Visit note: parts distributor, indoor warehouse.

Their pickers push totes from bench to packing by hand all day. They want a low mobile delivery robot that carries one loose tote on a flat deck. Staff set the tote down and take it off by hand.

**What it carries**
- One Euro tote, 400 x 300 mm and 170 mm high, payload 100 kg. Goods get stacked, so the load's centre of mass may be 400 mm above the floor and anywhere the tote can stand. The tote must stay on in any stop.
- Tote floor no higher than 260 mm.

**Where it drives**
- Dry halls, IP20. Ramps of 5%, on which it must pull away loaded at 0.5 m/s². Floors are uneven by up to 8 mm under any one wheel.
- At least 1.2 m/s loaded.
- It must turn round in a 900 mm aisle and pass a 700 mm gap.
- No more than 60 kg without the tote, as two people lift it over kerbs.

**Power**
- 24 V on board, to suit their battery room, rated power 450 W. One charge lasts an 8-hour shift.

**People**
- Pickers walk in the same aisles, so ISO 3691-4 applies, including its test pieces for detecting people.
- Start and stop controls at least 300 mm above the floor.
- Staff must be able to push a stopped robot aside.

**Business**
- About 100 a year. A middle-priced product: they compare it with a cart and a person, not with a forklift.
- We build it in our own sheet-metal and machining shop. There is no money for large moulds or press tools, and two fitters do the final assembly with hand tools.

---

**What the brief asks of the drive**

Gross mass is 150 kg. Pulling away at 0.5 m/s² on a 5% ramp with 2% rolling resistance needs 150 x (0.5 + 0.49 + 0.20) = 178 N. The robot drives toward its bow; sizes below run from the axle.

**1. Turning in the aisle: two driven wheels amidships**

A steered wheel 415 mm ahead of a fixed axle, locked at 60°, turns about a point 240 mm off the centreline. The outer flank then sweeps 540 mm, or 1,080 mm across, which is too wide. Two driven wheels on one axle turn the robot on the spot. The farthest point is a screw head at the tail, 375 mm from the centre, so it needs 750 mm. The tail is round for that reason.

**2. Keeping weight on the driven wheels: rockers**

- Six wheels fixed to a stiff frame leave a driven wheel hanging over an 8 mm dip.
- Springs that press each tyre down with 250 N push up with 500 N in all. An empty robot weighs 490 N, so they would lift it off its casters.
- I choose a rocker on each side: drive wheel behind the pivot, front caster ahead of it. The frame stands on two pivots and two tail casters, so the tyres take a share of any load.

The pivot is 80 mm ahead of the axle. The trailing caster touches the floor 58 mm ahead of the pivot, and the tail casters 277 mm behind the axle. A centred payload gives each tyre 981 x 277/357 x 58/138 / 2 = 160 N. With about 90 N when empty, that makes 250 N. The ramp then needs a friction of 178/500 = 0.36.

A pivot nearer the axle would load the tyres more, but the tail would lift sooner in a stop. I estimate that it lifts at 3.0 m/s² with the worst stacked load against the front rim. Locked tyres give 2.7 m/s² at a friction of 0.8. Rubber buffers end the swing at 5° each way, which lets the wheel follow about 10 mm.

In that worst stop the pivots carry nearly the whole frame and load: about 139 kg x 9.81 / 2 = 680 N each, or 770 N with the tote against one side. The front caster then sees about 550 N of its rated 590 N.

The arm is 12 mm 6061 plate. The caster sits 98 mm inboard of it and twists it with 54 N m, about 30 MPa in its 42 mm high section.

**3. A drive unit that fits across 600 mm**

- Torque: 178 N x 0.08 m / 2 = 7.1 N m per wheel. A 200 W motor with 15:1 planetary gearing gives 0.64 x 15 x 0.9 = 8.6 N m.
- Speed: 180 rpm on a 160 mm tyre is 1.5 m/s.
- Length: gearbox, motor, brake and encoder take 198 mm in line. That leaves 28 mm between the two encoders, so no belt or angle gear is needed.
- Bearings: two 6004s in a housing that reaches into the dished hub. The tyre's middle is only 5 mm outside the outer bearing's, so the gearbox is spared the wheel's weight.
- Shaft: 42CrMo4. At the 20 N m peak, the 14 mm stub, taken as 11 mm under its key seat, sees 77 MPa.

**4. One plate as the datum**

A welded frame would warp and need machining afterwards. A 6 mm steel base plate, laser-cut and reamed, locates everything, and dowels aim the pivot blocks. Two steel tubes stiffen it. Nine posts carry a 3 mm top plate, and five spacers above them carry the 5 mm deck, so the payload runs straight down into the posts.

**5. Seeing people all round**

One scanner at the bow is blind astern. Two 270° safety lidars stand back to back at opposite corners and look through the 29 mm slot between skirt and deck. The beam has to pass over the drive tyres, 160 mm high, and the battery's handles, at 182 mm. It lies at 204.5 mm, and that has a price (see the check). Three of the five spacers stand where both lidars are blind; each of the others shades only one. Six sonar pairs and two depth cameras watch lower down, but they are not safety-rated.

A protective stop ramps down at 1 m/s²: 1.5² / 2 = 1.13 m. The field reaches 1.6 m at full speed.

**6. Holding the tote, lifting the controls**

At 2.7 m/s² a loose tote needs a friction of 0.28, so it stands on a rubber mat. Rims 13 mm above the mat back that up fore and aft. With the tote's long side across, two pods 460 mm apart guide it with 30 mm to spare on each side. They also lift the start and stop buttons and the cameras above the deck.

**7. A shift on one charge**

A pack of seven cells in series holds 25.2 V x 45 Ah = 1,134 Wh. 85% of that over 8 hours allows a mean of 120 W. It lies low behind the axle, where its weight helps to keep the tail down.

**8. A skin without an injection mould**

The skirt is 3 mm ABS, formed as one tub in a hollow tool and then parted. Forming leaves the wall uneven. Each half therefore hangs on sunken screw seats, and foam pads press its accurate outside against shoulder screws low down.

**Making, at 100 a year**

- Laser-cut: base, top and deck plates, mat.
- Laser-cut and bent: outriggers, caster brackets, trays, battery strap, service panel, pod brackets.
- Milled: pivot blocks; the swing arms' bores and dowel slots.
- Turned: pins, shafts, hubs, housings, posts, spacers.
- Printed in PA12 powder: pod skins, liners, button panels, sonar holders. Light lenses are printed in resin.
- Formed, then routed: the skirt. Routed from ABS: the deck's two rims and the inner cover.
- Moulded on the hub: tyres, in a small tool.
- Bought: motors, gearboxes, casters, bearings, bushes, battery, lidars, sensors, servo drive, safety relay, computer, switches, portable charger.

**Cables**

Motor leads hang in slack loops through a window in the electronics tray. Pod leads part at plugs under the deck, and their loops let it rise 150 mm first. Coiled leads follow each skirt half as it is drawn off. No lead crosses the battery.

**Assembly and service**

1. Bolt skirt blocks, sills, stiffeners and tail casters to the base plate; fit the buffers.
2. Build each rocker on the bench, lower it onto its dowels and screw it down.
3. Fit posts, service panel, electronics tray, battery and strap.
4. Fit the top plate with lidars and computer, then spacers and inner cover.
5. Slide on both skirt halves.
6. Build the deck with rims and pods, plug it in, screw it down and lay the mat.

For a battery change, lift the mat, undo five deck screws, part the pod plugs, then remove cover and strap.

**Check against the brief**

- Payload 100 kg: drive sized for it; not shown for the front casters. With the tote's long side across, the estimated 550 N is too close to their 590 N. Lengthwise against one pod, a hard stop takes a front caster to its rated load. They must be replaced by casters of a higher rating. Deck stiffness to be tested.
- Tote stays on: to be tested. If the supply fails at speed, the brakes alone stop the robot. Brakes of 1.3 N m could reach 3.6 m/s², and on a floor with a friction above 0.9 the worst stacked load would dip the nose. The motors therefore have brakes of 0.65 N m: these stop the loaded robot at 2 x 0.65 x 15 / 0.9 / 0.08 / 150 = 1.8 m/s² and still hold it on the ramp, which pulls at only 0.49 m/s².
- Tote floor: met, 230 mm.
- Ramp: torque met, 7.1 of 8.6 N m; grip to be worked out and tested with the tote against the rear rim, where the tyres carry less than 250 N.
- Uneven floor: met for the drive wheels, which follow 10 mm. A tail caster hangs over such a dip, while the frame stands on its other three points.
- Speed: met, 1.5 m/s ahead. Astern it is held to 0.3 m/s, because a brake stop there can lift the empty robot's front casters.
- Gap: the body passes, 603 mm over the screw heads. The protective fields must then reach no more than 48 mm past each side, which is to be tested.
- Aisle: missed for now. The body needs only 750 mm, but while it turns the protective field reaches 0.3 m round the tail and sees the walls. A slower turn alone doesn't help: even at 0.1 m/s the field reaches 0.12 m, and only (900 - 750) / 2 = 75 mm is free. For turning, the field must be cut to the circle that the body sweeps plus the lidars' tolerance; whether this fits is to be tested.
- Mass: 50 kg estimated; to be weighed.
- 24 V: met, 25.2 V from seven cells. Question to the buyer: do the battery room's chargers suit a lithium pack that fills to 29.4 V? 450 W: 178 N x 1.5 m/s = 267 W at the wheels, about 356 W at 75% efficiency, plus some 70 W of electronics; to be measured.
- 8 hours: to be tested against the 120 W mean, of which the electronics leave 50 W for driving.
- IP20: missed by the body, as a 12.5 mm ball gets in through the 138 mm openings round the casters. The electrics must be IP20 by themselves, so the control board and the sonars' boards, all bare, need housings.
- ISO 3691-4: missed for the 200 mm test piece lying on the floor. The beam passes 4.5 mm above it and must come down well below 200 mm, with top plate and skirt. That takes a flatter battery, flatter electronics, smaller drive wheels and lower casters under the lidars. The upright test piece is to be tested. The standard's other demands, such as performance levels of the safety functions, have still to be worked through.
- Controls: met, both above 350 mm.
- Pushing aside: a switch lifts the brakes while the pack holds some charge. Rolling then takes 150 x 0.20 = 30 N on the level; the drag of gearboxes and motors comes on top and has to be measured. With a flat pack a charger must be plugged in. For the aisles a portable one with its own battery is to come with each robot, but isn't in the model yet; it is meant to give 5 A, and the rail that feeds the brakes draws 2.9 A. How soon a flat pack then lets current out is to be tested.
- 100 a year without large moulds or press tools: met but for one, the skirt's hollow forming tool. Question to the buyer: is there money for this one, or should the skirt be folded from ABS sheet, in facets? Price: not costed. Own shop: met for the metal parts only; forming, printing and tyre moulding need outside suppliers, still to be found.
- Two fitters with hand tools: to be tested. Bearings, bushes, dowels, clinch nuts and the control board's standoffs need a bench press, so the machining shop presses these in beforehand.
- Also weak: I estimate that 44 kg on the front rim alone rocks the empty robot onto its buffers. One end of a full tote weighs 50 kg, or more if it is packed unevenly, so the front rim must move back, at the cost of room for the tote. To bear 60 kg it would stand 44 x 127 / 60 = 93 mm ahead of the pivots instead of 127 mm, and would no longer cover the bow lidar's head; how far it can go has to be worked out.

**Next**

The model that follows still has the high beam, the front rim in its old place, the 60 kg front casters, the bare circuit boards and the wide turning field.

1. Redraw beam height and front rim, choose stronger front casters and house the bare circuit boards; they hold up the release.
2. Settle the turning field; the release waits for this too.
3. Get answers on the skirt's tool and the battery room's chargers.

design.py (build123d, millimetres) builds the pieces and their assembly, and ends with product, the parts list, where each made piece names the folder of its shop programs. Its other words: bodies: what moves as one, the first standing still; joins: how the copies of a body hold; joints: a tree, each at 0 in the pose drawn; stops: copies that meet at the end of a range; couples: gears, screws, belts and cables; rolls: how it runs on the floor; cables: drawn only; order: each copy with the way it comes from, and how far; show: about six seconds of the product at work; along: threaded on before the wire is fixed; carries: the load of its use; yearly: how many are made in a year; spec: the ratings, loads, sizes and flows of such a product; drives: what moves each axis; tools: tool points with their payload; unit: two parts of one bought reducer or screw. Part 1 of 4:

FILE: design.py
"""Low logistics robot for one tote, payload 100 kg. It drives toward -x; the origin is on the floor under the middle of the drive axle."""

import functools
import math

from build123d import *


# ---------------------------------------------------------------- sizes: skirt
HALF_W = 300
SEAM_X, SEAM_GAP = -14, 3
TAIL_X, TAIL_R = 373, 235
BOW_X, BOW_R, CORNER_R = -277, 420, 60
SKIRT_Z0, SKIRT_Z1, SKIRT_WALL, SKIRT_EDGE_R = 35, 193, 3, 10
SKIRT_DRAFT = 1  # upright walls lean in for the forming tool
TAIL_C, BOW_C = TAIL_X - TAIL_R, BOW_X + BOW_R
FLANK_R = ((TAIL_C - SEAM_X) ** 2 / (HALF_W - TAIL_R) + HALF_W + TAIL_R) / 2
FLANK_END = math.degrees(math.atan2(FLANK_R - HALF_W, TAIL_C - SEAM_X))
CORNER_X = BOW_C - math.sqrt((BOW_R - CORNER_R) ** 2 - (HALF_W - CORNER_R) ** 2)
BOW_START = math.degrees(math.atan2(HALF_W - CORNER_R, CORNER_X - BOW_C))
# Places on the skirt are bearings of its outward normal: 0 is the tail, 90 the right side, 180 the bow.
TAIL_SCREWS, BOW_SCREWS, SIDE_SCREW_X = (0, 28, 50, 64, 79), (114, 164), -68
SKIRT_SCREW_Z = 43.5
SLOT_D, SLOT_H, SLOT_OUT = 14, 7.5, 1.7  # slots along the lower edge: a disc cutter whose axis stays outside the wall leaves their ends square
# The formed wall may be anything from 1.4 thick on top to 4.5 at the lower edge. Each half hangs on its sunken seats, from which the slots are measured; they leave 1.25 up and down.
# Low down, foam pads press the tooled outside against the heads of shoulder screws, and no metal touches the inside
SKIRT_SHOULDER, SKIRT_THREAD, SKIRT_PLAY, SKIRT_PAD = (5, 8), 8, 0.2, (16, 6)  # shoulder: across, long; pad: wide, thick when free
TOP_SCREWS = [(x, s * y) for x, y in ((310, 112), (16, 262), (-30, 262), (-228, 112)) for s in (1, -1)]
SEAT, SEAT_R, SEAT_DEPTH, SEAT_SLOPE, SEAT_BLEND = (20, 22), 4, 3, 45, 3  # the hollow that each top screw sits in, at its floor
SEAT_Z = SKIRT_Z1 - SEAT_DEPTH
TOP_HOLE, TOP_WASHER = 8, (15, 5.3, 2)  # 1.5 of play all round under a heavy washer, DIN 7349
TAIL_SONARS, BOW_SONARS = (-38, 0, 38), (165, 180, -165)
SONAR_Z, SONAR_PITCH, SONAR_HOLE = 130, 35, 19
OPENING_R = 34
TAIL_OPENING, BOW_OPENING = ((146, 200), (267, 156), (297, 0)), (-205, 214)

# ---------------------------------------------------------------- sizes: deck
DECK_Z0, DECK_T, MAT_T = 222, 5, 3
DECK_Z1 = DECK_Z0 + DECK_T
MAT_Z = DECK_Z1 + MAT_T
DECK_HALF_W, DECK_NOTCH_X = 266, -118
RIM_INSET, RIM_W, RIM_LIP, RIM_TOP, RIM_OUT_R, RIM_IN_R = 18, 20, 4, 243, 10, 3
RIM_END_X, RIM_RAMP, RIM_TOE = 166, 28, 229
RIM_PILOT, RIM_PILOT_DEPTH, RIM_PLAY = 2.7, 10, 0.5
FRONT_RIM_X, FRONT_RIM_R, FRONT_RIM_END = -217, 700, 222
MAT_ROW, MAT_NODE_X, GROOVE_W, GROOVE_DEPTH = 37, 301, 1, 0.3
TOTE_L, TOTE_W, TOTE_H, TOTE_Y, TOTE_SKEW = 400, 300, 170, 18, 3

# ---------------------------------------------------------------- sizes: pods (drawn on the right side)
POD_IN, POD_OUT, POD_Z0, POD_Z1, POD_WALL = 230, 280, 220, 354, 3
POD_NOSE_X, POD_TAIL_X, POD_NOSE_R, POD_SHOULDER_R = -168, 169, 35, 17
POD_FLANK_X, POD_FLANK_R = -50, 1050
POD_BROW_X, POD_BROW_R, POD_RUMP_X, POD_RUMP_R = -75, 130, 120, 140
POD_HEEL = ((132, POD_Z0), (POD_TAIL_X, 266))
POD_SWEEP = ((116, POD_IN), (POD_TAIL_X, 251))
NOSE_SEAM = ((-114, POD_Z0), (-118, 265), (-135, 296), (-158, 314), (POD_NOSE_X - 5, 314))
NOSE_SLOT = ((-114, 223), (-106, 223), (-113, 254), (-118, 267), (-120, 255))
POD_GAP = 0.5
SCOOP = ((-91, 338), (-70, 298), (-32, 269), (25, 258), (90, 259), (142, 268))
SCOOP_DEPTH = 8
CHEEK, CHEEK_DEPTH = ((-146, 336), (-136, 316), (-126, 308), (-108, 308), (-74, 316)), 1.5  # the shallow facet ahead of the scoop
LENS_TOP = ((-76, 300), (17, 289), (80, 279), (103, 270), (115, 257))
# Button panels by side: outline, place of the button, and how far the screws stand from it
HATCHES = {-1: (((-120, POD_IN - 1), (-114, 261), (-3, 261), (8, 249), (8, POD_IN - 1)), (-22, 247.5), 20),
           1: (((-120, POD_IN - 1), (-114, 269), (8, 269), (19, 257), (19, POD_IN - 1)), (-17, 253), 27)}
HATCH_T, HATCH_R, BUTTON_HOLE, BUTTON_KEY, BUTTON_ROOM = 2.5, 6, 22.3, (3.2, 24.1), 30  # IEC 60947-5-1 panel hole and its keyway
POD_SCREWS = ((-58, 247), (88, 247), (-58, 322), (88, 322))
NOSE_SCREWS = ((270, 236), (270, 270))  # y and z
BULKHEAD_T, POD_BRACKET_T, POD_BRACKET_R, POD_BRACKET_X, POD_FOOT_Y = 5, 3, 4, (-68, 100), 263
POD_FOOT_SCREWS = [(x, 252) for x in (-50, 15, 80)]
POD_LIGHT_Z, POD_LIGHT_X = 281, (-66, 96)
CAMERA_X, CAMERA_Y, CAMERA_Z, CAMERA_PITCH, CAMERA_THREAD, CAMERA_PLUG = -134, 247.5, 267, 45, 3.5, 50  # back face, M3 holes and USB plug of a RealSense D435
BULKHEAD_X, CAMERA_WINDOW = -126, (86, 22)  # the window clears the camera's view of 87 x 58 degrees

# ---------------------------------------------------------------- sizes: frame, all
BASE_Z0, BASE_T, BASE_INSET = 30, 6, 6
BASE_Z1 = BASE_Z0 + BASE_T
EDGE_BREAK = 0.4  # on both faces of base plate and deck plate, wherever a hand meets a cut edge
TOP_T, TOP_INSET = 3, 18
TOP_Z1 = SEAT_Z - SKIRT_WALL
TOP_Z0 = TOP_Z1 - TOP_T
# Three of the deck's spacers stand where both lidars are blind. The tail's and the left front one each shade one lidar, but only where the other sees
TRAY_POST = (-82, 105)  # it passes through the electronics tray
DECK_POSTS = [TRAY_POST, (170, 106), (170, -106), (275, 0), (-116, -192)]
PLATE_POSTS = [(-185, 0), (-116, 192), (140, 185), (140, -185)]  # these end at the top plate, under the lidars' beam
POSTS = DECK_POSTS + PLATE_POSTS
POST_D, POST_L, POST_THREAD, POST_BAR_HOLE = 20, TOP_Z0 - BASE_Z1, 20, 6
SPACER_AF, SPACER_L, SPACER_STUD, SPACER_THREAD, RELIEF_D, RELIEF_W = 17, DECK_Z0 - TOP_Z1, 18, 14, 6.2, 2.5
TUBE, TUBE_WALL, TUBE_L, TUBE_X, TUBE_BOLTS, SLEEVE_D = 20, 2, 280, (-47, 47), (-125, 0, 125), 10
RIB_W, RIB_H, RIB_L, RIB_X, RIB_SCREWS = 15, 10, 440, (-62, 148), (-195, -65, 65, 195)
BLOCK, BLOCK_W, BLOCK_L, BLOCK_PITCH, BLOCK_DEPTH = 15, 10, 26, 17, SKIRT_SHOULDER[1] - SKIRT_PLAY  # depth: of its face behind the skirt's outside
SILL_END, SILL_SCREW, SILL_BEARING, WHEEL_NOTCH = 104, 92, 79, (78, 202)  # a sill of the blocks' section bridges each wheel's notch
COVER_T, COVER_LAP, COVER_EAR, COVER_SCREWS = 3, 3, 9, [(x, s * 180) for x in (-30, 50) for s in (1, -1)]
ACCESS_X, ACCESS_Y, ACCESS_CORNER, ACCESS_NOTCH = (-166, 155), 168, (-64, 68), (36, 194)  # opening over battery and electronics
CLIP_X, CLIP_Y, CLIP = (20, 110), 213, (26, 13, 4, 2)  # wire saddles beside the battery: width and height of the window, foot, wall
GROMMET_HOLE, GROMMET_BORE, GROMMET_X, TOP_GROMMET_Y, DECK_GROMMET_Y = 26, 22, -85, -189, 248  # a pod's plug passes the bore
# Both pods' leads run close under the deck, above the lidars' beam, and go down together in the shadow of the left front spacer
POD_PLUG, POD_PLUG_AWAY, POD_LEAD_Z = (18, 28, 10), 31, DECK_Z0 - 5.5  # a plug lies on each side of the top grommet
DECK_CLIP_X, DECK_CLIP_Y, DECK_CLIP = -112, (150, 45, -60), (18, 6, 2.5, 1.5)
BOW_CASTER, TAIL_CASTER = (-165, 120), (250, 90)
CASTERS = [(x, s * y) for x, y in (BOW_CASTER, TAIL_CASTER) for s in (1, -1)]
CASTER_D, CASTER_W, CASTER_H, CASTER_TRAIL, CASTER_PLATE, CASTER_PITCH, CASTER_ROOM = 75, 24, 100, 27, 60, 46, 69
HAT_T, HAT_W, HAT_SEAT, HAT_LEG, HAT_FOOT, HAT_FOOT_W, HAT_SCREWS, HAT_TURN = 6, 64, 84, 72, 99, 44, (24, 176), 45
GLOW_INSET, GLOW_W, GLOW_H, GLOW_TAIL_END, GLOW_BOW_END = 17, 6, 6, 75, 171
GLOW_FEEDS, GLOW_HOLE, GLOW_SLEEVE = ((340, 0), (-215, -28)), 8, 12

# ---------------------------------------------------------------- sizes: drive, all
WHEEL_D, WHEEL_W, TRACK, TYRE_T, TYRE_EDGE_R = 160, 40, 500, 10, 4
AXLE_Z, RATIO = WHEEL_D / 2, 15
ARM_Y = 212  # the gearbox's face; sizes along the axle count outward from here
# Each swing arm is a rocker with a drive wheel at one end and a front caster at the other, so the tyres take their share of any payload:
# 90 N each when empty, 250 N with 100 kg. The frame stands on the pivots and the tail casters. With the pivots this far ahead its tail stays down to 4.7 m/s2 under 100 kg,
# and to 3.0 m/s2 if that load is stacked 400 high against the front rim. The drives stop it at 1 m/s2; locked tyres give 2.7 m/s2 at most, at a friction of 0.8
PIVOT_X, PIVOT_Z, SWING = -80, 60, 5  # degrees each way: the wheel follows a floor 10 mm above or below the casters
ARM_T, ARM_HUB, ARM_BOSS, ARM_NOSE_Z, ARM_TAIL_X, ARM_TAIL_Z = 12, 46, 20, 98, 104, 80
OUTRIGGER_W, OUTRIGGER_Z0, OUTRIGGER_PITCH, OUTRIGGER_SCREW_Z, OUTRIGGER_DOWEL_Z = 64, 63, 22, 73, 86
BUFFER_X, BUFFER_D, BUFFER_L, BUFFER_STUD = (-160, 92), 20, 15, 10  # under the arm's nose and tail
PIN_D, PIN_PLAY, PIN_SPIGOT, PIN_FLANGE, PIN_FLANGE_T, PIN_PCD, PIN_ROOT_R = 16, 0.04, 8, 40, 8, 29, 0.8
PIN_END_PLAY, PIN_GROOVE, PIN_GROOVE_W, PIN_TIP, PIN_CENTRE = 0.3, 12, 1.35, 3, 2.5  # groove for DIN 6799 - 12
BUSH_D, BUSH_L, BUSH_FLANGE, BUSH_LIP = 18, 16, 24, 1  # ISO 3547 flanged bush
PILLOW_W, PILLOW_L, PILLOW_H, PILLOW_SCREWS = 45, 50, 38, (32, 30)  # the pivot block
PILLOW_THREAD, PILLOW_REAM, PILLOW_DRILL, DOWEL_DRILL = 16, 12, 14, 5.8  # depths of its threads and dowel holes
PILLOW_Y, PILLOW_AXIS = ARM_Y - PIN_FLANGE_T - BUSH_LIP - PILLOW_L / 2, PIVOT_Z - BASE_Z1
PIN_GRIP = PIN_FLANGE_T + PILLOW_L + 2 * BUSH_LIP + PIN_END_PLAY
PIN_L = PIN_GRIP + PIN_GROOVE_W + PIN_TIP
DOWEL_D, DOWEL_L, DOWEL_PLAY = 6, 16, 0.03  # ISO 2338 m6, pressed into the steel piece and a slip fit in the milled one
DOWEL_SLOT = 7.5  # the second dowel of a pair stands in a slot that points at the first, so their distance may scatter
FLANGE, SPIGOT, FLANGE_PCD, MOTOR_SHAFT = 60, 50, 70, 14  # servo flange of frame size 60
GEARBOX_L, STATOR_L, BRAKE_L, ENCODER_L = 84, 62, 30, 22
MOTOR_PLUGS, PLUG_X = {"power": 72, "brake": 51, "encoder": 25}, -44  # y of each plug
BEARING_D, BEARING_BORE, BEARING_W, BEARING_AT, RING_L = 42, 20, 12, 9, 6  # 6004
BEARINGS = (BEARING_AT, BEARING_AT + BEARING_W + RING_L)
LIP_AT = BEARINGS[1] + BEARING_W
HOUSING_AT, HOUSING_D, HOUSING_FLANGE, HOUSING_FLANGE_T, LIP_D, LIP_T = 4, 52, 84, 6, 37, 3
CLIP_GROOVE, CLIP_GROOVE_W, CLIP_T, CLIP_AT = 44.5, 1.85, 1.75, BEARING_AT - 0.15  # DIN 472 - 42, with end play for the outer rings
RIM_AT, WEB_AT = TRACK / 2 - WHEEL_W / 2 - ARM_Y, LIP_AT + RING_L
HUB_D, HUB_DISH, HUB_BOSS, HUB_END, HUB_FILLET, HUB_HOLE, HUB_HOLE_PCD = WHEEL_D - 2 * TYRE_T, 128, 44, WEB_AT + 20, 3, 22, 82
SHAFT_AT, SHOULDER_AT, SHOULDER_D, SHAFT_END, SHAFT_TAP = -24, 3.5, 25, HUB_END - 0.5, 20
SEAT_FIT, SLIP_FIT, RING_BORE, OUTER_RING_D = 0.012, 0.02, 20.1, 41.8  # k6 under the bearings, g6 in hub and gearbox
HUB_KEY, GEAR_KEY = (6, 16, WEB_AT + 9.5, 3.5), (5, 20, -11, 3)  # DIN 6885 A: width, length, place, depth of the seat
END_WASHER_D, END_WASHER_T, END_WASHER_BORE = 30, 4, 8.5
LEAD_IN = 0.5

# ---------------------------------------------------------------- sizes: electrics, all
SHEET, SHEET_R = 2, 2
BATTERY_X, BATTERY = 107, (330, 90, 132)  # length across the robot, width, height
CRADLE_H, STRAP_W, STRAP_FOOT, STRAP_SCREW, PAD_T, BATTERY_PLAY = 30, 30, 192, 182, 4, 1
BATTERY_PLUGS = {"minus": 92, "plus": 116, "charge plus": 136, "charge minus": 154}
HANDLE_X, HANDLE_W, HANDLE_SPAN, HANDLE_RISE = 30, 20, 150, 11  # a webbing handle on each side of the strap
TRAY_Z, TRAY_X, TRAY_HALF_W, TRAY_LIP, TRAY_WINDOW = 126, (-170, 57), 169, 16, (-79, 34, 158)  # window: x, length, width
TRAY_TOP, PORT_Z = TRAY_Z + SHEET, TRAY_Z + 17
TRAY_NOTCH = (-106, 120, 8)  # inner corner and its radius; from there the edge runs along the back of the bow's lidar
TRAY_FEET, TRAY_NOSE = [(x, y) for x in TUBE_X for y in TUBE_BOLTS if y], (-160, 6)
# Units on the tray: centre, size, pitch of the M4 holes underneath
UNITS = {"drive": ((0, 0), (96, 160, 31), (76, 136)), "fuse": ((-40, 150), (56, 22, 22), (30, 0)), "block": ((-136, 44), (28, 60, 26), (0, 44)),
         "contactor": ((-134, -49), (44, 34, 36), (26, 0)), "relay": ((0, -126), (76, 70, 24), (60, 0)), "charge fuse": ((-28, 100), (36, 22, 22), (20, 0))}
BOARD_AT, BOARD, BOARD_CORNER, BOARD_PITCH, BOARD_POST = (-112, -120), (100, 80, 1.6), 3, (90, 70), 8
BOARD_Z = TRAY_Z + BOARD_POST
# Sockets of the control board: x, y, turn
SOCKETS = {"supply": (-27, 32, 0), "drive logic": (-2, 34.5, 0), "right light": (8, 33, 0), "drive bus": (44, 23, 90), "safety": (44, 7, 90), "link": (44, -9, 90), "computer": (43, -22, 90),
           "left light": (28, -33, 0), "start": (10, -33, 0), "tail glow": (-8, -33, 0), "tail sonars": (-26, -33, 0), "bow sonars": (-43, -14, 90), "bow glow": (-43, 8, 90)}
PANEL_BEARING, PANEL_INSET, PANEL_Z = 61, 23, 120  # the service panel stands in the right flank, out of the robot's path
PANEL_T, PANEL_W, PANEL_H, PANEL_FOOT, PANEL_SCREWS = 3, 128, 110, 31, (20, 90)
PANEL_PARTS = {"isolator": (0, 50), "charge": (47, 34), "release": (-47, 36)}  # place along the panel and the skirt's port
LIDARS, LIDAR_D, LIDAR_BASE, LIDAR_DEPTH, LIDAR_PITCH = ((241, -124), (-165, 122)), 62, 80, 60, 60
# The lidars stand back to back, each looking out over its corner: what both miss is the rectangle between them, which lies inside the skirt
LIDAR_HEADINGS, LIDAR_VIEW, LIDAR_TOP, SCAN_Z, SCAN_H = (-45, 135), 270, 210, 204.5, 7
LIDAR_LAMP, LAMP_Z = 25, (192, 200)  # the lamp's bearing from the middle of the view, and its heights
COMPUTER_X, COMPUTER_Y, COMPUTER, COMPUTER_PITCH = 214, 10, (96, 150, 48), (70, 120)
# Plugs on the computer's ends: side, x, depth under the top plate
COMPUTER_PORTS = {"right camera": (-1, 185, 7), "left camera": (-1, 185, 16), "link": (-1, 185, 25), "supply": (-1, 185, 34), "bow lidar": (1, 192, 7)}
SONAR_BACK, SONAR_SCREW = 15, 9

UP = (Align.CENTER, Align.CENTER, Align.MIN)
DOWN = (Align.CENTER, Align.CENTER, Align.MAX)


def polar(centre, radius, angle):
    return centre[0] + radius * math.cos(math.radians(angle)), centre[1] + radius * math.sin(math.radians(angle))


def skirt_arc(bearing):
    """Centre and radius of the outline's right half at that bearing."""
    arcs = ((FLANK_END, (TAIL_C, 0), TAIL_R), (90, (SEAM_X, HALF_W - FLANK_R), FLANK_R), (BOW_START, (CORNER_X, HALF_W - CORNER_R), CORNER_R), (180, (BOW_C, 0), BOW_R))
    return next((centre, radius) for end, centre, radius in arcs if abs(bearing) <= end)


def on_skirt(bearing, inset=0):
    """The point of the skirt's outline whose normal has that bearing."""
    centre, radius = skirt_arc(bearing)
    x, y = polar(centre, radius - inset, abs(bearing))
    return x, y if bearing >= 0 else -y


def lean(z):
    return (z - SKIRT_Z0) * math.tan(math.radians(SKIRT_DRAFT))


def plan(inset=0):
    """The body's outline from above."""
    at = functools.partial(on_skirt, inset=inset)
    with BuildSketch(mode=Mode.PRIVATE) as sketch:
        with BuildLine():
            ThreePointArc(at(-FLANK_END), at(0), at(FLANK_END))
            ThreePointArc(at(BOW_START), at(180), at(-BOW_START))
            for s in (1, -1):
                corner = (CORNER_X, s * (HALF_W - inset))
                ThreePointArc(at(s * FLANK_END), at(s * 70), at(s * 90))
                Line(at(s * 90), corner)
                ThreePointArc(corner, at(s * 110), at(s * BOW_START))
        make_face()
    return sketch.sketch


def rounded(corners):
    """A polygon of (x, y, corner radius)."""
    with BuildSketch(mode=Mode.PRIVATE) as sketch:
        with BuildLine():
            Polyline([c[:2] for c in corners], close=True)
        make_face()
        for x, y, radius in corners:
            if radius:
                fillet(sketch.vertices().sort_by_distance((x, y, 0))[0], radius)
    return sketch.sketch


# ---------------------------------------------------------------- skirts
def skirt_screws(tail):
    """(x, y, bearing) of the screws along the lower edge."""
    if tail:
        return [(*on_skirt(b), b) for b in sorted({s * a for a in TAIL_SCREWS for s in (1, -1)})]
    return [p for s in (1, -1) for p in [(SIDE_SCREW_X, s * HALF_W, s * 90), *((*on_skirt(s * a), s * a) for a in BOW_SCREWS)]]


def wall_plane(x, y, bearing, z, depth=0):
    """A plane on the skirt's outside, or so deep behind it; its z looks out and its y up."""
    out = Vector(*polar((0, 0), 1, bearing), 0)
    return Plane(Vector(x, y, z) - out * (lean(z) + depth), x_dir=(-out.Y, out.X, 0), z_dir=out)


def sonar_plane(bearing, depth=0):
    return wall_plane(*on_skirt(bearing), bearing, SONAR_Z, depth)


def panel_plane(name):
    """On the service panel's face at one of its parts; its z looks out and its y up."""
    face = wall_plane(*on_skirt(PANEL_BEARING), PANEL_BEARING, PANEL_Z, PANEL_INSET - lean(PANEL_Z))
    return face.shift_origin(face.from_local_coords((PANEL_PARTS[name][0], 0)))


def screw_seat(inset):
    """The hollow of one top screw, or with the wall under it."""
    slope, rise = math.radians(SEAT_SLOPE), SEAT_DEPTH + 1
    with BuildPart(mode=Mode.PRIVATE) as hollow:
        for z in (0, rise):
            grow = inset * math.tan(slope / 2) + z / math.tan(slope)
            with BuildSketch(Plane.XY.offset(SEAT_Z - inset + z)):
                RectangleRounded(SEAT[0] + 2 * grow, SEAT[1] + 2 * grow, SEAT_R + grow)
        loft(ruled=True)
    return hollow.part


@functools.cache
def skirt_body(inset=0, bottom=SKIRT_Z0):
    with BuildPart(mode=Mode.PRIVATE) as body:
        with BuildSketch(Plane.XY.offset(bottom)):
            add(plan(inset + lean(bottom)))
        extrude(amount=SKIRT_Z1 - inset - bottom, dir=(0, 0, 1))
        draft(body.faces().filter_by(Plane.XY, reverse=True), Plane.XY.offset(bottom), SKIRT_DRAFT)
        fillet(body.edges().group_by(Axis.Z)[-1], SKIRT_EDGE_R - inset)
        with Locations(*TOP_SCREWS):
            add(screw_seat(inset), mode=Mode.SUBTRACT)
        *_, floors, (top,) = body.faces().filter_by(Plane.XY).group_by(Axis.Z)
        fillet([e for outline in (*floors, *([] if inset else top.inner_wires())) for e in outline.edges()], SEAT_BLEND + inset)
    return body.part


def skirt_opening():
    (x1, y1), (x2, y2), (x3, _) = TAIL_OPENING
    half = [(*BOW_OPENING, 60), (x1, y1, OPENING_R), (x2, y2, OPENING_R)]
    return rounded([*half, (x3, 0, 120), *((x, -y, r) for x, y, r in half[::-1])])


def skirt(tail):
    way = 1 if tail else -1
    with BuildPart() as half:
        add(skirt_body())
        add(skirt_body(SKIRT_WALL, SKIRT_Z0 - 5), mode=Mode.SUBTRACT)
        split(bisect_by=Plane((SEAM_X + way * SEAM_GAP / 2, 0, 0), z_dir=(way, 0, 0)))
        with BuildSketch(Plane.XY.offset(SKIRT_Z1)):
            add(skirt_opening())
            with Locations(*TOP_SCREWS):
                Circle(TOP_HOLE / 2)
        extrude(amount=-SEAT_DEPTH - 2 * SKIRT_WALL, dir=(0, 0, 1), mode=Mode.SUBTRACT)
        with Locations(*(wall_plane(*s, SKIRT_SCREW_Z, -SLOT_OUT).origin for s in skirt_screws(tail))):
            Cylinder(SLOT_D / 2, SLOT_H, mode=Mode.SUBTRACT)
        with Locations(*map(sonar_plane, TAIL_SONARS if tail else BOW_SONARS)), GridLocations(SONAR_PITCH, 0, 2, 1):
            Cylinder(SONAR_HOLE / 2, 16, mode=Mode.SUBTRACT)
        if tail:
            for name, (_, port) in PANEL_PARTS.items():  # ports to the service panel
                with Locations(panel_plane(name)):
                    Cylinder(port / 2, PANEL_INSET, align=UP, mode=Mode.SUBTRACT)
    return half.part


def make_rear_skirt():
    return skirt(tail=True)


def make_front_skirt():
    return skirt(tail=False)


# ---------------------------------------------------------------- rims, mat and tote
def front_disc(inset):
    with BuildSketch(mode=Mode.PRIVATE) as sketch:
        with Locations((FRONT_RIM_X + FRONT_RIM_R, 0)):
            Circle(FRONT_RIM_R - inset)
    return sketch.sketch


def rim_screws(tail):
    inset = RIM_W / 2 + 3
    if tail:
        return [on_skirt(s * a, RIM_INSET + inset) for a in (11, 34, 57) for s in (1, -1)]
    return [polar((FRONT_RIM_X + FRONT_RIM_R, 0), FRONT_RIM_R - inset, 180 + s * a) for a in (5, 15) for s in (1, -1)]


def ramp():
    """What is cut off the end of a rim: the end lies at 0 and the rim runs toward +x."""
    with BuildSketch(mode=Mode.PRIVATE) as sketch:
        with BuildLine():
            TangentArc((RIM_RAMP, RIM_TOP), (0, RIM_TOE), tangent=(-1, 0))
            Polyline((0, RIM_TOE), (0, 0), (-900, 0), (-900, RIM_TOP + 5), (RIM_RAMP, RIM_TOP + 5), (RIM_RAMP, RIM_TOP))
        make_face()
    return sketch.sketch


def rim_outline(tail, inset):
    return plan(RIM_INSET + inset) if tail else front_disc(inset)


def rim(tail):
    ends = [Plane.XZ.shift_origin((RIM_END_X, 0, 0))] if tail else [Plane((0, s * FRONT_RIM_END, 0), x_dir=(0, -s, 0), z_dir=(-s, 0, 0)) for s in (1, -1)]
    with BuildPart() as part:
        with BuildSketch(Plane.XY.offset(DECK_Z0)):
            add(rim_outline(tail, 0))
            add(rim_outline(tail, RIM_W), mode=Mode.SUBTRACT)
        extrude(amount=RIM_TOP - DECK_Z0, dir=(0, 0, 1))
        fillet(part.faces().sort_by(Axis.Z)[-1].outer_wire().edges(), RIM_OUT_R)
        fillet(part.faces().sort_by(Axis.Z)[-1].inner_wires()[0].edges(), RIM_IN_R)
        with BuildSketch(Plane.XY.offset(DECK_Z0)):  # rebate for the deck's edge
            add(rim_outline(tail, RIM_LIP))
        extrude(amount=DECK_T, dir=(0, 0, 1), mode=Mode.SUBTRACT)
        if not tail:
            split(bisect_by=Plane.YZ, keep=Keep.BOTTOM)
        with BuildSketch(*ends):
            add(ramp())
        extrude(amount=HALF_W, both=True, mode=Mode.SUBTRACT)
        with Locations(*((x, y, DECK_Z1) for x, y in rim_screws(tail))):
            Cylinder(RIM_PILOT / 2, RIM_PILOT_DEPTH, align=UP, mode=Mode.SUBTRACT)
    return part.part


def make_rear_rim():
    return rim(tail=True)


def make_front_rim():
    return rim(tail=False)


def mat_outline():
    with BuildSketch(mode=Mode.PRIVATE) as sketch:
        add(plan(RIM_INSET + RIM_W + 0.5))
        add(front_disc(RIM_W + 0.5), mode=Mode.INTERSECT)
        Rectangle(4 * HALF_W, 2 * POD_IN - 2, mode=Mode.INTERSECT)
    return sketch.sketch


def make_mat():
    with BuildPart() as mat:
        extrude(mat_outline(), amount=MAT_T - GROOVE_DEPTH, dir=(0, 0, 1))
        side, tiles = MAT_ROW / math.cos(math.radians(30)), []
        for back, turn in ((1 / 3, 180), (2 / 3, 0)):  # the raised triangles between the grooves
            tile = Face(Wire.make_polygon([polar((0, 0), MAT_ROW * 2 / 3 - GROOVE_W, turn + a) for a in (0, 120, 240)]))
            tiles += [Pos(MAT_NODE_X - (row + back) * MAT_ROW, (k + (row % 2 + (turn > 0)) / 2) * side) * tile for row in range(-1, 14) for k in range(-6, 7)]
        field = Sketch(tiles) - (Face.make_rect(4 * HALF_W, 4 * HALF_W) - mat_outline())
        extrude(Plane.XY.offset(MAT_T - GROOVE_DEPTH) * field, amount=GROOVE_DEPTH, dir=(0, 0, 1))
    return mat.part


def make_tote():
    """Euro container 400 x 300 x 170, closed handles."""
    flange, corner, wall, rib, foot, belt, rib_out = 13, 20, 2.5, 2.5, 5, TOTE_H - 25, 5
    w, l = TOTE_W / 2, TOTE_L / 2
    ribs = [Location((s * (w - flange), y), 90 - 90 * s) for s in (1, -1) for y in (-163, -39, 39, 163)]
    ribs += [Location((x, s * (l - flange)), 90 * s) for s in (1, -1) for x in (-109, -64, 64, 109)]
    ribs += [Location((sx * (w - corner), sy * (l - corner)), math.degrees(math.atan2(sy, sx))) * Pos(corner - flange, 0) for sx in (1, -1) for sy in (1, -1)]
    with BuildPart() as tote:
        with BuildSketch():
            RectangleRounded(TOTE_W - 2 * flange, TOTE_L - 2 * flange, corner - flange)
        extrude(amount=TOTE_H)
        with BuildSketch(*(Plane.XY.offset(z) for z in (foot - 1, belt - 1, TOTE_H - wall))):
            RectangleRounded(TOTE_W, TOTE_L, corner)
        extrude(amount=wall)
        with BuildSketch(*(Plane(place * Rot(90, 0, 0)) for place in ribs)):
            Polygon((-1, foot), (flange - 1, foot), (flange - 1, foot + 3), (rib_out, foot + 18), (rib_out, belt - 14), (flange - 1, belt - 2), (flange - 1, TOTE_H - 1), (-1, TOTE_H - 1), align=None)
        extrude(amount=rib / 2, both=True)
        with Locations(*((s * (w - flange / 2 - 1), y, belt) for s in (1, -1) for y in (-105, 105))):
            Box(flange, rib, TOTE_H - belt - 1, align=UP)
        with Locations(*((0, s * (l - flange / 2 - 1), belt) for s in (1, -1))):  # grips
            grips = Box(116, flange - 1, 13, align=UP, mode=Mode.PRIVATE)
        add([grip.fillet(5, grip.edges().group_by(Axis.Z)[-1]) for grip in grips.solids()])
        with Locations(*(Plane((s * (w - flange), 0, 112), z_dir=(s, 0, 0)) for s in (1, -1))), GridLocations(8, 8, 7, 7):  # pimpled label field
            Cylinder(1.5, 1.6)
        with BuildSketch(Plane.XY.offset(wall + 0.5)):
            RectangleRounded(TOTE_W - 2 * (flange + wall), TOTE_L - 2 * (flange + wall), corner - flange - 1)
        extrude(amount=TOTE_H, mode=Mode.SUBTRACT)
        fillet(tote.faces().filter_by(Plane.XY).filter_by_position(Axis.Z, wall, wall + 1)[0].edges(), 3)  # blends round the floor and the mouth
        fillet(tote.faces().sort_by(Axis.Z)[-1].edges(), 1.5)
    return tote.part


# ---------------------------------------------------------------- pods
def flank_y(x):
    return POD_OUT - POD_FLANK_R + math.sqrt(POD_FLANK_R**2 - max(x - POD_FLANK_X, 0) ** 2)


def across(sketch, y0=POD_IN - 20, y1=POD_OUT + 20):
    """A side view (x, z) drawn out across the pod."""
    with BuildPart(mode=Mode.PRIVATE) as prism:
        extrude(Plane.XZ.offset(-y0) * sketch, amount=y1 - y0, dir=(0, 1, 0))
    return prism.part


def shape(points, grow=0):
    with BuildSketch(mode=Mode.PRIVATE) as sketch:
        with BuildLine():
            Polyline(points, close=True)
        make_face()
        if grow:
            offset(amount=grow, kind=Kind.INTERSECTION)
    return sketch.sketch


@functools.cache
def pod_crown(inset=0):
    """All that lies under the pod's top line."""
    top, low = POD_Z1 - inset, POD_Z0 - 20
    brow, rump = polar((POD_BROW_X, POD_Z1 - POD_BROW_R), POD_BROW_R - inset, 150), polar((POD_RUMP_X, POD_Z1 - POD_RUMP_R), POD_RUMP_R - inset, 55)
    with BuildSketch(mode=Mode.PRIVATE) as side:
        with BuildLine():
            TangentArc((POD_BROW_X, top), brow, tangent=(-1, 0))
            Polyline(brow, (brow[0], low), (rump[0], low), rump)
            TangentArc((POD_RUMP_X, top), rump, tangent=(1, 0))
            Line((POD_BROW_X, top), (POD_RUMP_X, top))
        make_face()
    return across(side.sketch)


@functools.cache
def pod_body(inset=0):
    """The pod's skin, or the room so far inside it; it runs on past the inner face, the tail and the lower edge."""
    out, nose, back, tail = POD_OUT - inset, POD_NOSE_X + inset, POD_IN - 10 - inset, POD_TAIL_X + 12 + inset
    heel = (tail, POD_OUT - POD_FLANK_R + math.sqrt((POD_FLANK_R - inset) ** 2 - (tail - POD_FLANK_X) ** 2))
    with BuildPart(mode=Mode.PRIVATE) as body:
        with BuildSketch(Plane.XY.offset(POD_Z0 - 5 - inset)):
            with BuildLine():
                FilletPolyline((nose, back), (nose, out), (POD_FLANK_X, out), radius=POD_NOSE_R - inset)
                TangentArc((POD_FLANK_X, out), heel, tangent=(1, 0))
                Polyline(heel, (tail, back), (nose, back))
            make_face()
        extrude(amount=200, dir=(0, 0, 1))
        add(pod_crown(inset), mode=Mode.INTERSECT)
        crown = [e for e in body.edges() if e.bounding_box().min.Z > POD_Z0 + 50 and e.center().Y > back + 1 and e.center().X < tail - 1]
        blends = [e for e in crown if e.geom_type == GeomType.LINE and abs(e.tangent_at().Y) > 0.99 and e.center().X > nose + 1]
        fillet([e for e in crown if e not in blends], POD_SHOULDER_R - inset)
    return body.part


@functools.cache
def pod_trim():
    """What lies inside the shell's free edges."""
    with BuildPart(mode=Mode.PRIVATE) as trim:
        with BuildSketch():
            with BuildLine():
                TangentArc(*POD_SWEEP, tangent=(1, 0))
                Polyline(POD_SWEEP[1], (POD_TAIL_X, HALF_W), (-HALF_W, HALF_W), (-HALF_W, POD_IN), POD_SWEEP[0])
            make_face()
        extrude(amount=400, dir=(0, 0, 1))
        (x0, z0), (x1, z1) = POD_HEEL
        add(across(shape([(-HALF_W, z0), (x0, z0), (2 * x1 - x0, 2 * z1 - z0), (2 * x1 - x0, 400), (-HALF_W, 400)])), mode=Mode.INTERSECT)
    return trim.part


@functools.cache
def scoop_floor(deeper=0):
    """All that lies outside the floor of the scoop, which sinks from the shoulder down to the light band and fades toward the tail."""
    with BuildPart(mode=Mode.PRIVATE) as floor:
        for z, depths in ((SCOOP[0][1] + 8, (-1, -1, -2)), (250, (SCOOP_DEPTH + 2, SCOOP_DEPTH + 1, -2))):
            arc = [(x, flank_y(x) - depth - deeper) for x, depth in zip((-100, 25, 150), depths)]
            with BuildSketch(Plane.XY.offset(z)):
                with BuildLine():
                    ThreePointArc(*arc)
                    Polyline(arc[2], (150, HALF_W), (-100, HALF_W), arc[0])
                make_face()
        loft(ruled=True)
    return floor.part


def scoop_outline(grow=0):
    with BuildSketch(mode=Mode.PRIVATE) as sketch:
        with BuildLine():
            Spline([(x - grow * (k < 3) * 0.8, z - grow * (0.6 if k < 2 else 1)) for k, (x, z) in enumerate(SCOOP)])
            (x0, z0), (x1, z1) = SCOOP[0], SCOOP[-1]
            Polyline((x1, z1 - grow), (x1, z0 + 5), (x0 - grow * 0.8, z0 + 5), (x0 - grow * 0.8, z0 - grow * 0.6))
        make_face()
    return sketch.sketch


def lens_outline(grow=0):
    with BuildSketch(mode=Mode.PRIVATE) as sketch:
        with BuildLine():
            line = Spline([(x, z + grow) for x, z in LENS_TOP])
            Polyline(line @ 1, (LENS_TOP[-1][0], 240), (LENS_TOP[0][0], 240), line @ 0)
        make_face()
        add(scoop_outline(grow - 0.6), mode=Mode.INTERSECT)
    return sketch.sketch


def cheek():
    """What the facet takes off the flank: it is deepest at its lower edge and fades into the shoulder."""
    low, high = min(z for _, z in CHEEK) - 2, CHEEK[0][1] + 4
    with BuildSketch(mode=Mode.PRIVATE) as side:
        with BuildLine():
            edge = Spline(CHEEK)
            Polyline(edge @ 1, (CHEEK[-1][0], high), (CHEEK[0][0], high), edge @ 0)
        make_face()
    with BuildPart(mode=Mode.PRIVATE) as facet:
        with BuildSketch(Plane.YZ):
            add(shape([(POD_OUT - CHEEK_DEPTH, low), (HALF_W - 5, low), (HALF_W - 5, high + 1), (POD_OUT + CHEEK_DEPTH / 3, high + 1)]))
        extrude(amount=POD_NOSE_X, dir=(1, 0, 0))
        add(across(side.sketch), mode=Mode.INTERSECT)
    return facet.part


@functools.cache
def pod_skin():
    """The white wall of a pod before it is parted into shell, nose and button panel."""
    with BuildPart(mode=Mode.PRIVATE) as room:
        add(pod_body(POD_WALL))
        add(scoop_floor(POD_WALL) & across(scoop_outline(POD_WALL)), mode=Mode.SUBTRACT)
    with BuildPart(mode=Mode.PRIVATE) as skin:
        add(pod_body())
        add(scoop_floor() & across(scoop_outline()), mode=Mode.SUBTRACT)
        add(cheek(), mode=Mode.SUBTRACT)
        add(room.part, mode=Mode.SUBTRACT)
        add(pod_trim(), mode=Mode.INTERSECT)
    return skin.part


def nose_zone(grow=0):
    return across(shape([(NOSE_SEAM[0][0], POD_Z0 - 10), *NOSE_SEAM, (POD_NOSE_X - 5, POD_Z0 - 10)], grow))


def hatch_zone(side, grow=0):
    with BuildPart(mode=Mode.PRIVATE) as zone:
        with BuildSketch(Plane.XY.offset(POD_Z1 - 30)) as outline:
            add(shape(HATCHES[side][0], grow))
            fillet([v for v in outline.vertices() if v.Y > POD_IN], HATCH_R + grow)
        extrude(amount=40, dir=(0, 0, 1))
    return zone.part


def button_place(side):
    return (*HATCHES[side][1], POD_Z1)


def hatch_screws(side):
    _, (x, y), away = HATCHES[side]
    return [(x + s * away, y, POD_Z1) for s in (1, -1)]


def camera_screws(side=1):
    return [Plane((BULKHEAD_X + BULKHEAD_T, side * CAMERA_Y, CAMERA_Z + s * CAMERA_PITCH / 2), z_dir=(1, 0, 0)).location for s in (1, -1)]


def nose_screws(side=1):
    return [Plane((BULKHEAD_X + BULKHEAD_T, side * y, z), z_dir=(1, 0, 0)).location for y, z in NOSE_SCREWS]


def mirrored(part):
    with BuildPart() as other:
        add(mirror(part, Plane.XZ, mode=Mode.PRIVATE))
    return other.part


def pod_shell(side):
    with BuildPart() as shell:
        add(pod_skin())
        add(nose_zone(POD_GAP), mode=Mode.SUBTRACT)
        add(across(shape(NOSE_SLOT), POD_OUT - 10), mode=Mode.SUBTRACT)
        add(across(lens_outline(), POD_IN + 20), mode=Mode.SUBTRACT)
        add(((hatch_zone(side, 4) - pod_crown(2 * POD_WALL)) & pod_body(1)) & pod_trim())  # ledge under the button panel
        add(hatch_zone(side, POD_GAP) - pod_crown(HATCH_T), mode=Mode.SUBTRACT)
        with Locations(Pos(button_place(side)) * Pos(0, 0, -HATCH_T)):
            Cylinder(BUTTON_ROOM / 2, 10, align=DOWN, mode=Mode.SUBTRACT)
        with Locations(*((x, y, z - POD_WALL) for x, y, z in hatch_screws(side))):
            Cylinder(4.5, 8, align=DOWN)
        with Locations(*((x, y, z - HATCH_T) for x, y, z in hatch_screws(side))):
            Cylinder(4 / 2, 10, align=DOWN, mode=Mode.SUBTRACT)
        for x, z in POD_SCREWS:  # bosses for heat-set inserts
            with Locations(Plane((x, POD_IN + POD_WALL + POD_BRACKET_T, z), z_dir=(0, 1, 0))):
                Cylinder(5.5, flank_y(x) - POD_IN - POD_BRACKET_T - POD_WALL - (2 if z < SCOOP[3][1] else 3.5), align=UP)
                Cylinder(5 / 2, 14, align=UP, mode=Mode.SUBTRACT)
    return shell.part


@functools.cache
def make_right_pod_nose():
    with BuildPart() as nose:
        add(pod_skin())
        add(nose_zone(), mode=Mode.INTERSECT)
        add(across(shape(NOSE_SLOT), POD_OUT - 10), mode=Mode.SUBTRACT)
        with BuildSketch(Plane.YZ.offset(POD_NOSE_X)), Locations((CAMERA_Y, CAMERA_Z)):  # camera window
            SlotOverall(*CAMERA_WINDOW, rotation=90)
        extrude(amount=12, mode=Mode.SUBTRACT)
        with Locations(*(Plane((BULKHEAD_X, y, z), z_dir=(-1, 0, 0)) for y, z in NOSE_SCREWS)):
            Cylinder(4, 12, align=UP)
        with Locations(*((BULKHEAD_X - 6, y + 4, z) for y, z in NOSE_SCREWS)):
            Box(12, 8, 4)
        with Locations(*(Plane((BULKHEAD_X, y, z), z_dir=(-1, 0, 0)) for y, z in NOSE_SCREWS)):
            Cylinder(2.3 / 2, 10.5, align=UP, mode=Mode.SUBTRACT)
    return nose.part


def button_panel(side):
    with BuildPart() as panel:
        add(pod_body())
        add(hatch_zone(side) & pod_trim(), mode=Mode.INTERSECT)
        add(pod_crown(HATCH_T), mode=Mode.SUBTRACT)
        with Locations(button_place(side)):
            Hole(BUTTON_HOLE / 2)
        with Locations(*hatch_screws(side)):
            CounterSinkHole(3.4 / 2, 6.8 / 2, counter_sink_angle=90)
    return panel.part


@functools.cache
def make_right_lens():
    with BuildPart() as lens:
        add(scoop_floor(POD_WALL + 1.5))
        add(scoop_floor(POD_WALL), mode=Mode.SUBTRACT)
        add(across(lens_outline(2.5)), mode=Mode.INTERSECT)  # flange that is bonded behind the wall
        add((scoop_floor(POD_WALL + 1) - scoop_floor()) & across(lens_outline(-POD_GAP)))
    return lens.part


def pod_liner(side):
    (x0, y0), (x2, y2) = POD_SWEEP
    (fore, _), *_, (aft, _) = HATCHES[side][0]
    with BuildPart() as liner:
        with BuildSketch(Plane.XY.offset(DECK_Z1)):
            with BuildLine():
                Polyline((x0, y0), (POD_NOSE_X, y0), (POD_NOSE_X, y0 + POD_WALL), (x0, y0 + POD_WALL))
                TangentArc((x0, y0), (x2 - 5, y2 + 6), tangent=(1, 0))
                TangentArc((x0, y0 + POD_WALL), (x2 - 8, y2 + 7), tangent=(1, 0))
                Line((x2 - 5, y2 + 6), (x2 - 8, y2 + 7))
            make_face()
            with Locations((BULKHEAD_X, y0)):  # bulkhead that carries the camera
                Rectangle(BULKHEAD_T, POD_OUT - y0, align=Align.MIN)
        extrude(amount=POD_Z1 - DECK_Z1, dir=(0, 0, 1))
        add(pod_body(POD_WALL + POD_GAP), mode=Mode.INTERSECT)
        ledge = shape([(fore, POD_Z1), (aft, POD_Z1), (aft, POD_Z1 - 30), (fore, POD_Z1 - 30)], 5)
        add(across(ledge) - pod_crown(2 * POD_WALL + POD_GAP), mode=Mode.SUBTRACT)
        add(across(shape([(128, DECK_Z0), (128, 238), (141, 258), (POD_TAIL_X, 266), (POD_TAIL_X, DECK_Z0)])), mode=Mode.SUBTRACT)
        with Locations(*(Plane((x, y0, z), z_dir=(0, -1, 0)) for x, z in POD_SCREWS)):
            Hole(4.5 / 2, POD_WALL)
        with Locations(*camera_screws()):  # pads that bring the camera up to its window
            Cylinder(6, BULKHEAD_X + BULKHEAD_T - CAMERA_X, align=DOWN)
        with Locations(*camera_screws(), *nose_screws()):
            Hole(3.4 / 2, BULKHEAD_X + BULKHEAD_T - CAMERA_X)
        with Locations(Plane((BULKHEAD_X, CAMERA_Y, CAMERA_Z + CAMERA_PLUG), z_dir=(1, 0, 0))):
            Hole(16 / 2, BULKHEAD_T)
    return liner.part


def make_right_pod_shell():
    return pod_shell(1)


def make_right_button_panel():
    return button_panel(1)


def make_right_pod_liner():
    return pod_liner(1)


def make_left_pod_shell():
    return mirrored(pod_shell(-1))


def make_left_pod_nose():
    return mirrored(make_right_pod_nose())


def make_left_button_panel():
    return mirrored(button_panel(-1))


def make_left_lens():
    return mirrored(make_right_lens())


def make_left_pod_liner():
    return mirrored(pod_liner(-1))


def pod_bracket_line():
    y, z = POD_IN + POD_WALL + POD_BRACKET_T / 2, POD_BRACKET_T / 2
    return [(y, POD_SCREWS[-1][1] + 10 - DECK_Z1), (y, z), (POD_FOOT_Y, z)]


def pod_bracket(side):
    """Carries a pod on the deck"""
    with BuildPart() as bracket:
        add(folded([(side * y, z) for y, z in pod_bracket_line()], POD_BRACKET_T, POD_BRACKET_R, *POD_BRACKET_X))
        with Locations(*((x, side * y, POD_BRACKET_T) for x, y in POD_FOOT_SCREWS)):
            Hole(CLINCH[5][0] / 2, POD_BRACKET_T)
        with Locations(*(Plane((x, side * (POD_IN + POD_WALL), z - DECK_Z1), z_dir=(0, -side, 0)) for x, z in POD_SCREWS)):
            Hole(4.5 / 2, POD_BRACKET_T)
    return bracket.part


def make_right_pod_bracket():
    return pod_bracket(1)


def make_left_pod_bracket():
    return pod_bracket(-1)


# ---------------------------------------------------------------- frame
def folded(line, thickness, radius, x0, x1):
    """Sheet from x0 to x1, bent along the (y, z) points of its middle."""
    with BuildPart(mode=Mode.PRIVATE) as sheet:
        with BuildSketch(Plane.YZ.offset(x0)):
            with BuildLine():
                FilletPolyline(line, radius=radius + thickness / 2)
            trace(line_width=thickness)
        extrude(amount=x1 - x0, dir=(1, 0, 0))
    return sheet.part

def grid(centre, pitch):
    """Two or four places round a centre."""
    return sorted({(centre[0] + sx * pitch[0] / 2, centre[1] + sy * pitch[1] / 2) for sx in (1, -1) for sy in (1, -1)})


def both(points):
    return [(x, s * y) for s in (1, -1) for x, y in points]


SILL_INSET = BLOCK_DEPTH + lean(SKIRT_SCREW_Z)
BLOCK_HOLES = grid((-BLOCK_W / 2, 0), (0, BLOCK_PITCH))


def on_sill(bearing):
    return SILL_BEARING <= abs(bearing) <= 90


def block_places():
    return [Location(wall_plane(x, y, bearing, SKIRT_SCREW_Z, BLOCK_DEPTH).origin, bearing) for x, y, bearing in skirt_screws(True) + skirt_screws(False) if not on_sill(bearing)]


def sill_screws():
    inset = SILL_INSET + BLOCK_W / 2
    return [(-SILL_SCREW, HALF_W - inset), on_skirt(math.degrees(math.acos((SILL_SCREW - SEAM_X) / (FLANK_R - inset))), inset)]


def sill_threads():
    """Where the skirt's screws enter the right sill."""
    return [Pos(0, 0, -SKIRT_SCREW_Z) * wall_plane(*s, SKIRT_SCREW_Z, BLOCK_DEPTH).location for s in skirt_screws(True) + skirt_screws(False) if SILL_BEARING <= s[2] <= 90]


def make_sill():
    """Carries the skirt past a wheel; without it the wheel, or the whole drive, comes out sideways"""
    with BuildPart() as sill:
        with BuildSketch() as outline:
            add(plan(SILL_INSET))
            add(plan(SILL_INSET + BLOCK_W), mode=Mode.SUBTRACT)
            Rectangle(2 * SILL_END, HALF_W, align=(Align.CENTER, Align.MIN), mode=Mode.INTERSECT)
            fillet([v for v in outline.vertices() if abs(v.X) > SILL_END - 1], 2)
        extrude(amount=BLOCK / 2, both=True)
        with Locations(*sill_screws(), *sill_threads()):
            Hole(4 / 2, BLOCK)
    return sill.part


def block_screws():
    return [p for place in block_places() for p in on_plan(place, BLOCK_HOLES)] + both(sill_screws())


def make_skirt_block():
    """Its face lies at x = 0"""
    with BuildPart() as block:
        Box(BLOCK_W, BLOCK_L, BLOCK, align=(Align.MAX, Align.CENTER, Align.CENTER))
        with Locations(*BLOCK_HOLES, Plane.YZ):
            Hole(4 / 2)
    return block.part


def on_plan(place, points):
    """Where these points of a piece lie in the plan."""
    return [tuple((place * Pos(*p)).position)[:2] for p in points]


HATS = [Location((TAIL_CASTER[0], s * TAIL_CASTER[1], 0), s * HAT_TURN) for s in (1, -1)]
HAT_BOLTS = [p for hat in HATS for p in on_plan(hat, grid((0, 0), HAT_SCREWS))]
CASTER_BOLTS = grid((0, 0), (CASTER_PITCH, CASTER_PITCH))
HAT_CASTER_BOLTS = on_plan(Rot(0, 0, -HAT_TURN), CASTER_BOLTS)  # the caster's plate stays square to the robot
PILLOW_DOWELS = grid((0, 0), (PILLOW_SCREWS[0], 0))
PIVOT_BOLTS, PIVOT_DOWELS = both(grid((PIVOT_X, PILLOW_Y), PILLOW_SCREWS)), both([(PIVOT_X + x, PILLOW_Y) for x, _ in PILLOW_DOWELS])
BUFFERS = both([(x, ARM_Y + ARM_T / 2) for x in BUFFER_X])
TUBE_HOLES = [(x, y) for x in TUBE_X for y in TUBE_BOLTS]
STRAP_BOLTS = both([(BATTERY_X, STRAP_SCREW)])
PANEL = Location((*on_skirt(PANEL_BEARING, PANEL_INSET + PANEL_T / 2), BASE_Z1), PANEL_BEARING + 90)
PANEL_HOLES = grid((0, PANEL_SCREWS[0]), (PANEL_SCREWS[1], 0))
PANEL_BOLTS = on_plan(PANEL, PANEL_HOLES)
RIB_BOLTS = [(x, y) for x in RIB_X for y in RIB_SCREWS]
LIDAR_PLACES = [Location((x, y, TOP_Z0), heading) for (x, y), heading in zip(LIDARS, LIDAR_HEADINGS)]
LIDAR_BOLTS = [p for place in LIDAR_PLACES for p in on_plan(place, grid((0, 0), (LIDAR_PITCH, LIDAR_PITCH)))]
COMPUTER_BOLTS = grid((COMPUTER_X, COMPUTER_Y), COMPUTER_PITCH)
UNIT_BOLTS = [p for centre, _, pitch in UNITS.values() for p in grid(centre, pitch)]
BOARD_POSTS = grid(BOARD_AT, BOARD_PITCH)


def make_base_plate():
    with BuildPart() as plate:
        with BuildSketch() as outline:
            add(plan(BASE_INSET))
            with Locations(*CASTERS):
                Circle(CASTER_ROOM, mode=Mode.SUBTRACT)
            half, inner = WHEEL_NOTCH
            with Locations(*both([(0, HALF_W)])):
                RectangleRounded(2 * half, 2 * (HALF_W - inner), 5, mode=Mode.SUBTRACT)
            fillet([v for v in outline.vertices() if abs(abs(v.X) - half) < 0.01 and abs(v.Y) > TRACK / 2], 5)
            for d, places in ((9, POSTS), (GLOW_HOLE, GLOW_FEEDS), (6.6, [*HAT_BOLTS, *TUBE_HOLES, *PIVOT_BOLTS, TRAY_NOSE]), (6, STRAP_BOLTS + BUFFERS), (DOWEL_D, PIVOT_DOWELS), (5.5, PANEL_BOLTS), (4.5, block_screws())):
                with Locations(*places):
                    Circle(d / 2, mode=Mode.SUBTRACT)
        extrude(amount=BASE_T, dir=(0, 0, 1))
        outlines = [edge for face in plate.faces().filter_by(Plane.XY) for edge in face.outer_wire().edges()]
        chamfer(outlines + rims(plate, (2 * CASTER_ROOM, 0), (2 * CASTER_ROOM, BASE_T), (6, 0)), EDGE_BREAK)  # with the lower mouths of threads and dowel holes
        with Locations(*((x, y, BASE_T) for x, y in PIVOT_DOWELS)):  # lead-ins for the dowels
            Cone(DOWEL_D / 2, DOWEL_D / 2 + EDGE_BREAK, EDGE_BREAK, align=DOWN, mode=Mode.SUBTRACT)
    return plate.part


def access(grow=0):
    """The opening in the top plate; it spares the bow's lidar and the post beside it, and has notches for the strap's feet."""
    (x0, x1), (cx, cy), (width, reach), y = ACCESS_X, ACCESS_CORNER, ACCESS_NOTCH, ACCESS_Y + grow
    a, b = BATTERY_X - width / 2 - grow, BATTERY_X + width / 2 + grow
    side = [(a, y), (a, reach + grow), (b, reach + grow), (b, y), (x1 + grow, y)]
    corners = [(x0 - grow, -y), (x0 - grow, cy + grow), (cx - grow, cy + grow), (cx - grow, y), *side, *((u, -v) for u, v in side[::-1])]
    return rounded([(u, v, 4) for u, v in corners])


def make_inner_cover():
    """Closes the top plate over battery, fuses and control board"""
    with BuildPart() as cover:
        with BuildSketch():
            add(access(COVER_LAP))
            with Locations(*((x, y - math.copysign(COVER_EAR, y)) for x, y in COVER_SCREWS)):
                SlotCenterToCenter(2 * COVER_EAR, 2 * COVER_EAR, rotation=90)
            with Locations(*COVER_SCREWS):
                Circle(6 / 2, mode=Mode.SUBTRACT)
            with GridLocations(16, 0, 6, 1):  # vents over the servo drive
                SlotOverall(120, 6, rotation=90, mode=Mode.SUBTRACT)
        extrude(amount=COVER_T, dir=(0, 0, 1))
    return cover.part


def make_top_plate():
    with BuildPart() as plate:
        with BuildSketch():
            add(plan(TOP_INSET))
            for d, places in ((LIDAR_D + 2, LIDARS), (GROMMET_HOLE, [(GROMMET_X, TOP_GROMMET_Y)]), (8.5, POSTS), (CLINCH[5][0], TOP_SCREWS + COVER_SCREWS), (4.5, COMPUTER_BOLTS)):
                with Locations(*places):
                    Circle(d / 2, mode=Mode.SUBTRACT)
            add(access(), mode=Mode.SUBTRACT)
        extrude(amount=TOP_T, dir=(0, 0, 1))
        with Locations(*((x, y, TOP_T) for x, y in LIDAR_BOLTS)):
            CounterSinkHole(3.4 / 2, SUNK[3] / 2, counter_sink_angle=90)
    return plate.part


def make_deck_plate():
    with BuildPart() as plate:
        with BuildSketch() as outline:
            add(plan(RIM_INSET + RIM_LIP + RIM_PLAY))
            add(front_disc(RIM_LIP + RIM_PLAY), mode=Mode.INTERSECT)
            Rectangle(4 * HALF_W, 2 * DECK_HALF_W, mode=Mode.INTERSECT)
            with Locations(*both([(DECK_NOTCH_X - 50, POD_IN - 2 + 50)])):  # room for the pods' noses
                RectangleRounded(100, 100, 5, mode=Mode.SUBTRACT)
            fillet([v for v in outline.vertices() if v.X < DECK_NOTCH_X + 1 and (abs(v.Y) > DECK_HALF_W - 1 or v.X < DECK_NOTCH_X - 20)], 3)
            for d, places in ((GROMMET_HOLE, both([(GROMMET_X, DECK_GROMMET_Y)])), (5.5, both(POD_FOOT_SCREWS)), (4, rim_screws(True) + rim_screws(False))):
                with Locations(*places):
                    Circle(d / 2, mode=Mode.SUBTRACT)
        extrude(amount=DECK_T, dir=(0, 0, 1))
        chamfer([edge for face in plate.faces().filter_by(Plane.XY) for edge in face.outer_wire().edges()], EDGE_BREAK)
        for size, clear, places in ((6, 6.6, DECK_POSTS), (5, 5.5, RIB_BOLTS)):
            with Locations(*((x, y, DECK_T) for x, y in places)):
                CounterSinkHole(clear / 2, SUNK[size] / 2, counter_sink_angle=90)
    return plate.part


def make_deck_rib():
    with BuildPart() as rib:
        Box(RIB_W, RIB_L, RIB_H)
        with Locations(*((0, y) for y in RIB_SCREWS)):
            Hole(5 / 2)
    return rib.part


def make_stiffener():
    with BuildPart() as tube:
        with BuildSketch(Plane.XZ):
            RectangleRounded(TUBE, TUBE, 2 * TUBE_WALL)
            RectangleRounded(TUBE - 2 * TUBE_WALL, TUBE - 2 * TUBE_WALL, TUBE_WALL, mode=Mode.SUBTRACT)
        extrude(amount=TUBE_L / 2, both=True)
        with Locations(*((0, y) for y in TUBE_BOLTS)):
            Hole(6.6 / 2)
            Cylinder((SLEEVE_D + 0.2) / 2, TUBE, align=UP, mode=Mode.SUBTRACT)  # a sleeve takes each screw's force down to the lower wall
    return tube.part


def revolved(*points):
    """The solid of (radius, z) points about z."""
    with BuildPart(mode=Mode.PRIVATE) as solid:
        with BuildSketch(Plane.XZ):
            with BuildLine():
                Polyline(points, close=True)
            make_face()
        revolve(axis=Axis.Z)
    return solid.part


def tapped_hole(size, depth):
    """A blind thread down from z = 0, with the tap drill running on under it."""
    core, under = (size - PITCH[size]) / 2, depth + 3 * PITCH[size]
    return revolved((0, 0), (size / 2, 0), (size / 2, -depth), (core, -depth), (core, -under), (0, -under - 0.6 * core))


def drilled_hole(d, depth):
    """A blind hole down from z = 0, which ends in the drill's point."""
    return revolved((0, 0), (d / 2, 0), (d / 2, -depth), (0, -depth - 0.3 * d))


def rims(part, *places):
    """The round edges at these (diameter, z)."""
    return [e for e in part.edges().filter_by(GeomType.CIRCLE) for d, z in places if abs(2 * e.radius - d) < 0.005 and abs(e.arc_center.Z - z) < 0.005]
